We supply connection hardware to builders of lithium battery packs. They need a busbar plate that joins one end of thirty 26650 cells and brings the current out to bolted cables.

1. Volume is 20,000 a year. It is a mid-priced part, so cost matters, but not above a sound joint.
2. All thirty cells are in parallel, 5 by 6, at 27.8 mm pitch both ways. Cans are 26.2 mm across.
3. It lies on a plastic cell holder, 139 x 167 mm. The holder's 1 mm lip covers each cell's rim and leaves at least 16 mm open. A cell may sit 0.1 mm low.
4. The holder has six pegs or screws, each midway among four cells, in two lines 83.4 mm apart at 55.6 mm spacing. Each wants a 10 mm hole.
5. Customers attach cells with two-electrode resistance welders, good for strip up to 0.2 mm thick. Only the welded contact may touch a cell.
6. Three M8 cable lugs, 30 mm apart, share the current at one short end. They tighten from outside the pack. Their seat may stand up to 15 mm from the holder, and the terminal may reach 20 mm below the holder's top face.
7. Elsewhere, stay within 1.5 mm of the holder's outline. Nothing, bolts included, may rise more than 1.5 mm above its top face, where an insulating cover lies.
8. Carry 150 A continuously with at most 15 K rise, and 4 kA for one second with at most 30 K.
9. Take 100 N at any lug, outward or down, without permanent bending. A cable clamp in the pack takes lifting.
10. Weigh at most 190 g.
11. Survive a year's storage without tarnish that spoils the joints, then a dry, closed case.

We are a metal-parts firm with pressing, cutting, machining, joining and finishing, and the usual outside suppliers of moulding, casting, stock and fasteners.

**Design reasoning**

**One conductor, thirty welds**

The brief pulls two ways. The current wants a thick, good conductor. The customer's welder wants thin metal that heats easily. Each cell gives only 5 A, but all 150 A meets at the cable end, and in a short each contact sees 4,000 / 30 = 133 A.

My first thought is one sheet of nickel, because nickel welds well. At the welder's limit of 0.2 mm it has about twenty times the resistance of 0.8 mm copper. I estimate 0.4 W lost in such a copper sheet, so nickel would lose about 8 W. Over 0.044 m² of surface at 5 W/m²K that is a rise of 36 K, against 15 allowed. Copper alone fails the other way: it carries current and heat away from the weld, and any useful thickness is beyond the welder.

So I split the job. A copper plate carries the current, and a small nickel tab bridges each joint to a cell. The plate has thirty 11 mm square windows at 27.8 mm pitch, and each tab reaches its cell through one of them.

**Getting the cables out under the cover**

A flat tongue with vertical bolts would be the simplest terminal. An M8 head is 5.3 mm high, though, and only 1.5 mm is free above the holder. A flange bent upward fails for the same reason. I bend the flange down beside the holder, so the bolts lie flat and the lugs bear on its outer face.

The flange is 90 mm wide and 18 mm high, with three 8.4 mm holes at 30 mm pitch. The holes sit 10 mm below the plate's outer face. The inside bend radius is 0.8 mm, which leaves 8.4 mm of flat above each bolt axis, enough for a 16 mm plain washer to lie flat.

The flange stands on a neck 11 mm long. Its inner face is then 11.6 mm from the nearest cans. A plain washer and bolt head take 1.6 + 5.3 = 6.9 mm, leaving 4.7 mm to the cans and 3.8 mm to the holder. Bolts go in from the cell side before the plate is laid on the pack. The lug, a conical spring washer and the nut go outside, where a socket reaches them, while an open spanner holds the head from below.

A bolt replaced later has to enter from outside. An M8 x 16 through a 2 mm conical washer and a 3 mm lug ends 1.4 mm from the can and 0.5 mm from the holder. With a neck 2 mm shorter it would touch. A longer neck costs strength, about 10 MPa per millimetre under a downward 100 N.

**How thick the copper must be**

The downward pull bends the neck at its root, just off the holder's edge. The lever is 11 mm and the section modulus is 90 x 0.8² / 6 = 9.6 mm³, so the stress is 100 x 11 / 9.6 = 115 MPa. Half-hard copper yields at about 200 MPa, which clears that average. An outer lug loads one side of the neck harder, though, and I estimate that the 1 mm corner radius there would start to yield locally at about 90 N. So the strip is hard copper with a yield of at least 250 MPa, which still takes the bend and raises that load to 90 x 250 / 200 = 112 N. In 0.6 mm sheet it would be 112 x (0.6 / 0.8)² = 63 N, which is too little. In 1.0 mm sheet the copper alone weighs about 194 g, over the limit before any tabs. I take 0.8 mm, between the two.

An outward pull acts 9.6 mm below the middle of the sheet, and that moment runs back to the first row of windows. There 85 mm of copper remains, giving 960 / 9.07 = 106 MPa.

The same row is the narrowest way for the current before it reaches the lug holes: 85 x 0.8 = 68 mm², or 2.2 A/mm² at 150 A. The neck has 72 mm².

The plate is 140 x 168 mm without its neck, which just covers the holder. Six 10 mm holes take the pegs, which share a sideways cable pull with the cell welds once any play is taken up. About 7 mm of copper is left between each hole and the nearest window corners.

**Reaching the cell**

A flat tab on the plate would hang 1.8 mm above the cell: 0.8 of copper plus 1.0 of lip. The contact has to come down by that, plus 0.1 mm for a low cell, so 1.9 mm.

A bent finger could do it. Even 10 mm wide and 0.2 mm thick, it has 2 mm² along its whole length, and 133 A for a second would warm it by about 100 K. A drawn dish carries current out on all four sides. Around the edge of its floor there is about 32 mm of nickel, 0.15 mm thick, or 4.8 mm². That warms by about 18 K.

The dish is 9.8 mm square inside at the mouth, with walls sloping 15 degrees and a flat floor of 8.1 mm. The radius under its rim fills the window to within about 0.03 mm a side, so the tab centres itself.

A cross slot, 7 mm by 1 mm each way, parts the floor into four petals. The welder's two electrodes land on either side of a slot. The slot lengthens the direct way through the nickel, so more current goes through the cell's cap and makes the weld. Two firings weld all four petals. The petals also give a little under the electrodes, which takes up small differences in cell height.

The rim is 16 mm square and laps the copper by 2.5 mm a side. It lies on the outer face, open from above, and is laser welded at sixteen spots, four a side.

**Making 20,000 plates and 600,000 tabs**

The plate comes from a progressive die, off hard copper coil. A stamp in the die presses the bolt limit 0.1 mm deep into the flange before it is bent. The mounting holes serve as pilots. The bend lies across the rolling direction, and because it runs from edge to edge of the neck it needs no relief cuts. The holes start 4.2 mm from the bend, so bending leaves them round. The strip runs cell side up, so burrs point away from the cells. That puts them where the tab rims sit, so they must be brushed off. Nickel plating follows bending and covers the cut edges too.

The tabs are soft Nickel 200 strip in a transfer die: blank, draw, then pierce and trim. Piercing the slot after the draw keeps it from tearing open. One tab design can serve other cell layouts at the same plate and lip thickness.

Nothing is bought in but the two strips. The customer supplies the M8 hardware.

**Putting it together**

The plated copper is pinned outer face up on a recessed fixture. Thirty tabs drop in, dish down, the rims are clamped, and an XY laser makes the spots. Then we check flatness, peel a sample and measure joint resistance.

**Against the brief**

- Volume: not shown. Dies suit 20,000 plates and 600,000 tabs, but loading the tabs and making 9.6 million laser spots a year must still be timed. Cost: not costed.
- Thirty cells, one node, 27.8 mm pitch: met.
- Holder and lip: met. Low cell: to be tested. The floors stand 1.1 mm below the copper for a 1.0 mm lip, so at a full-height cell the dish has to give by 0.1 mm.
- Six pegs: met, 10 mm holes on 83.4 x 55.6 mm.
- Welding: thickness met at 0.15 mm. Weld strength to be tested. Only nickel touches the cell.
- Lugs: position met. The seat is 11.5 mm from the holder and the flange ends 17.2 mm below its top face. Tightening from outside is not shown. The nuts tighten from outside, but each head needs a spanner on it from below. Either the heads get a stop against turning, or the buyer must confirm room for that spanner.
- Outline and height: met, with 0.5 mm overhang at most and 0.95 mm of height.
- 150 A: I estimate under 10 K; to be tested.
- 4 kA for one second: to be tested. The copper warms by about 17 K on average at the first window row, and I estimate 22 K where the current gathers at the three washers. The petals close to the cell welds run hotter than the dish wall's 18 K. Their rise must be worked out before release, and if it exceeds 30 K the tabs need thicker strip, up to the welder's 0.2 mm, or larger or more cell welds.
- 100 N: to be tested at every lug, since 115 and 106 MPa are averages across the width and a pull at one lug does not spread evenly. At the outer lugs the 112 N at the neck corner rests on an estimate and leaves little to spare, so the extent of any set is to be tested there too.
- Mass: met, 165 g.
- Storage: to be tested on plated samples.

Lifting is the real weakness, because no holder backs the plate that way. At the first window row 100 N gives 100 x 25.5 / 9.07 = 281 MPa, so yield starts near 89 N, and I estimate 56 N at the neck corner. Holding 100 N at that corner would take this hard copper about 1.1 mm thick, which breaks the mass limit, so the pack's cable clamp is essential.

A replacement bolt must be no longer than M8 x 16, since an M8 x 20 would strike the holder or a can. A struck can may short and burn, so the flange's outer face reads "M8x16 MAX" between its holes, in dotted letters 2.8 mm high. That warns the fitter but cannot stop a longer bolt. The hazard stays open: the cans need a guard facing the bolts, and we have yet to ask the buyer whether the pack can take one. The limit also counts on at least 4.5 mm of lug and conical washer under the head. With the washer left out, even an M8 x 16 reaches 16 - 3 - 0.8 = 12.2 mm inward, and the can is 11.6 mm away, so the fitting instructions must call for both.

I accept one more limit. Once welded, the plate comes off only by cutting its tabs, so it is not used again.



design.py (build123d, millimetres) builds the pieces and their assembly, and ends with product, the parts list, where each made piece names the folder of its shop programs. Its other words: joins: how the copies of a body hold; order: each copy with the way it comes from, and how far; stands: false if it is held, hung or bolted down; mounted: what a wall, door or bench holds; part_of: the larger machine; yearly: how many are made in a year; spec: the ratings, loads, sizes and flows of such a product; tools: tool points with their payload.

FILE: design.py
"""Collector plate for thirty 26650 cells in parallel: plated copper with welded nickel tabs."""
from math import radians, tan

from build123d import *


# Cell grid
CELL_PITCH = 27.8  # mates with a cell holder for 26650 cells, 26.2 across
HOLDER_LIP = 1  # of that holder, between the plate and the cell's end
COLUMNS, ROWS = 5, 6
CELL_GRID = (CELL_PITCH, CELL_PITCH, COLUMNS, ROWS)

# Plate
PLATE_W, PLATE_L, PLATE_R = 140, 168, 5
PLATE_T = 0.8  # hard, yield at least 250 MPa, sold in 0.6 to 1.5; the neck needs 0.8 for the terminal load
WINDOW, WINDOW_R = 11, 0.6
MOUNT_D = 10  # for the holder's pegs or screws, each midway among four cells
MOUNT_GRID = (3 * CELL_PITCH, 2 * CELL_PITCH, 2, 3)  # two lines of three
NECK_W, NECK_L, NECK_R = 90, 11, 1
BEND_R = PLATE_T  # inside

# Terminal. Bolt heads and plain washers go on the cell side before the plate is laid, so that no bolt points
# at a cell; lug, DIN 6796 conical washer and nut go outside. A bolt put in from outside is M8 x 16, no longer.
BOLT_D = 8.4  # mates with an M8 bolt and cable lug, ISO 273 fine
WASHER_D = 16  # ISO 7089 M8
BOLT_PITCH, BOLTS = 30, 3
BOLT_DROP = 10  # below the outer face: the washer lies flat, clear of the bend
FLANGE_H, FLANGE_R = BOLT_DROP + WASHER_D / 2, 4
FLANGE_Y = -PLATE_L / 2 - NECK_L  # the face that the lugs bear on
MARK_PITCH, MARK_DOT, MARK_DEPTH = 0.6, 0.4, 0.1
MARK = (  # the longest bolt that may go in from outside, in 20 x 12 dots
    "#   # ###      # ###",
    "## ## # #     ## #",
    "# # # ### # #  # ###",
    "#   # # #  #   # # #",
    "#   # ### # #  # ###",
    "",
    "",
    "    #   #  #  # #",
    "    ## ## # # # #",
    "    # # # ###  #",
    "    #   # # # # #",
    "    #   # # # # #",
)
MARK_DOTS = [(MARK_PITCH * (column - 9.5), MARK_PITCH * (5.5 - row))
             for row, line in enumerate(MARK) for column, dot in enumerate(line) if dot == "#"]
TERMINAL_LOAD = 100  # newtons at any lug, outward or down; the pack's cable clamp takes lifting

# Tab
TAB_W, TAB_R = 16, 4
TAB_T = 0.15
DISH_W, DISH_R = 9.8, 1.2  # inside, at the mouth
DISH_SPARE = 0.1  # for a short cell
DISH_PROUD = HOLDER_LIP + DISH_SPARE  # beyond the copper; the floor mates with the 26650 cell's terminal
DISH_DEPTH = PLATE_T + DISH_PROUD
DISH_DRAFT = 15
MOUTH_R, FLOOR_R = 0.6, 0.45  # inner radii of the draw
SLOT_L, SLOT_W, SLOT_R = 7, 1, 0.4
SPOT_D, SPOT_PITCH, SPOT_OFFSET, SPOTS_A_SIDE = 1.2, 3.2, 6.4, 4
SPOT_DEPTH = 0.03


def make_plate():
    """Origin: the middle of the cell grid, on the outer face. The cells lie toward -z."""
    with BuildPart() as plate:
        # Sheet with its neck
        with BuildSketch() as outline:
            RectangleRounded(PLATE_W, PLATE_L, PLATE_R)
            Rectangle(NECK_W, -FLANGE_Y, align=(Align.CENTER, Align.MAX))
            shoulders = outline.vertices().group_by(Axis.Y)[1]
            fillet(shoulders.sort_by(Axis.X)[1:-1], NECK_R)
        extrude(amount=-PLATE_T)

        # Terminal flange, bent toward the cells
        with BuildSketch(Plane.XZ.offset(-FLANGE_Y)) as flange:
            Rectangle(NECK_W, FLANGE_H, align=(Align.CENTER, Align.MAX))
            fillet(flange.vertices().group_by(Axis.Y)[0], FLANGE_R)
            with Locations((0, -BOLT_DROP)), GridLocations(BOLT_PITCH, 0, BOLTS, 1):
                Circle(BOLT_D / 2, mode=Mode.SUBTRACT)
        extrude(amount=-PLATE_T)
        for inset, radius in ((PLATE_T, BEND_R), (0, BEND_R + PLATE_T)):
            across = plate.edges().filter_by(Axis.X)
            fillet(across.sort_by_distance((0, FLANGE_Y + inset, -inset))[0], radius)

        # Bolt limit, pressed into the outer face between the holes
        with BuildSketch(Plane.XZ.offset(-FLANGE_Y)):
            with Locations((0, -BOLT_DROP)), GridLocations(BOLT_PITCH, 0, BOLTS - 1, 1), Locations(*MARK_DOTS):
                Circle(MARK_DOT / 2)
        extrude(amount=-MARK_DEPTH, mode=Mode.SUBTRACT)

        # Cell windows and mounting holes
        with BuildSketch():
            with GridLocations(*CELL_GRID):
                RectangleRounded(WINDOW, WINDOW, WINDOW_R)
            with GridLocations(*MOUNT_GRID):
                Circle(MOUNT_D / 2)
        extrude(amount=-PLATE_T, mode=Mode.SUBTRACT)
    return plate.part


def drawn_cup(rim_w=TAB_W):
    """The dish in a flat rim. Origin: the middle of the rim's seat. The cell lies toward +z."""
    outside = TAB_T * tan(radians(90 - DISH_DRAFT) / 2)  # keeps the sloping wall one strip thick
    rim_plane = Plane.XY.offset(-TAB_T)
    with BuildPart() as cup:
        # Rim
        with BuildSketch(rim_plane):
            RectangleRounded(rim_w, rim_w, TAB_R)
        extrude(amount=TAB_T)

        # Dish, outside and then inside
        with BuildSketch():
            RectangleRounded(DISH_W + 2 * outside, DISH_W + 2 * outside, DISH_R + outside)
        extrude(amount=DISH_DEPTH, taper=DISH_DRAFT)
        with BuildSketch(rim_plane):
            RectangleRounded(DISH_W, DISH_W, DISH_R)
        extrude(amount=DISH_DEPTH, taper=DISH_DRAFT, mode=Mode.SUBTRACT)
        rim, seat, floor, contact = cup.faces().filter_by(Plane.XY).sort_by(Axis.Z)
        fillet(contact.edges(), FLOOR_R + TAB_T)
        fillet(floor.edges(), FLOOR_R)
        fillet(seat.inner_wires()[0].edges(), MOUTH_R)
        fillet(rim.inner_wires()[0].edges(), MOUTH_R + TAB_T)
    return cup.part


def make_tab():
    """The tab as welded to the plate."""
    with BuildPart() as tab:
        add(drawn_cup())

        # The cross slot parts the floor into four petals, each welded to the cell
        with BuildSketch() as cross:
            SlotOverall(SLOT_L, SLOT_W)
            SlotOverall(SLOT_L, SLOT_W, rotation=90)
            fillet(cross.vertices().sort_by_distance((0, 0, 0))[:4], SLOT_R)
        extrude(amount=DISH_DEPTH, mode=Mode.SUBTRACT)

        # Marks that the spot welds leave; the rim is flat until then
        with BuildSketch(Plane.XY.offset(-TAB_T)):
            with PolarLocations(SPOT_OFFSET, 4), GridLocations(0, SPOT_PITCH, 1, SPOTS_A_SIDE):
                Circle(SPOT_D / 2)
        extrude(amount=SPOT_DEPTH, mode=Mode.SUBTRACT)
    return tab.part


if __name__ == "__main__":
    plate, tab = make_plate(), make_tab()
    outer_face = Location((0, 0, FLANGE_H))
    assembly = Compound(children=[
        outer_face * plate,  # Plate-1
        *[outer_face * cell * Rot(X=180) * tab for cell in GridLocations(*CELL_GRID)],  # Tab
    ])

TABS = [f"Tab-{n + 1}" for n in range(COLUMNS * ROWS)]
BOLT_SEATS = [[bolt.position.X, FLANGE_Y, FLANGE_H - BOLT_DROP] for bolt in GridLocations(BOLT_PITCH, 0, BOLTS, 1)]

product = {
    "name": "Copper and nickel battery busbar plate for 30 cells 26650",
    "yearly": 20000,
    "pieces": {
        "Plate": {"folder": "plate", "material": "copper ETP R290", "finish": "silver-coloured nickel plating"},
        "Tab": {"folder": "tab", "material": "nickel alloy 200", "finish": "nickel"},
    },
    "joins": [[name, "Plate-1", "weld"] for name in TABS],  # laser spot welds through the flat rim
    "order": [
        {"put": ["Plate-1"]},
        {"put": TABS, "from": [0, 0, 1], "travel": 10},
    ],
    "stands": False,
    "mounted": ["Plate-1"],  # lies on the pack's cell holder; neck and flange overhang it
    "part_of": "battery pack",
    "spec": {
        "size": [PLATE_L + NECK_L, PLATE_W, FLANGE_H + TAB_T],
        "grams": 165,
        "volts": 3.7, "amps": 150, "ka": 4, "watts_lost": 1, "cooling": "AN", "ip": 0,
        "loads": [{"on": "Plate-1", "newtons": TERMINAL_LOAD, "way": way, "at": seat}
                  for seat in BOLT_SEATS for way in ([0, -1, 0], [0, 0, -1])],
        "mates": [
            *[["Plate-1", "lug M8", seat, [0, -1, 0]] for seat in BOLT_SEATS],
            ["Plate-1", f"holes {MOUNT_GRID[0]:g}"],
            ["Tab-1", "weld face for a 26650 terminal"],
        ],
        "swap": {"pull": [0, 0, 1], "grip": "Plate-1", "live": False, "tools": True,
                 "release": "unbolt the lugs and cut the tabs off the cells; the plate is not used again"},
    },
}
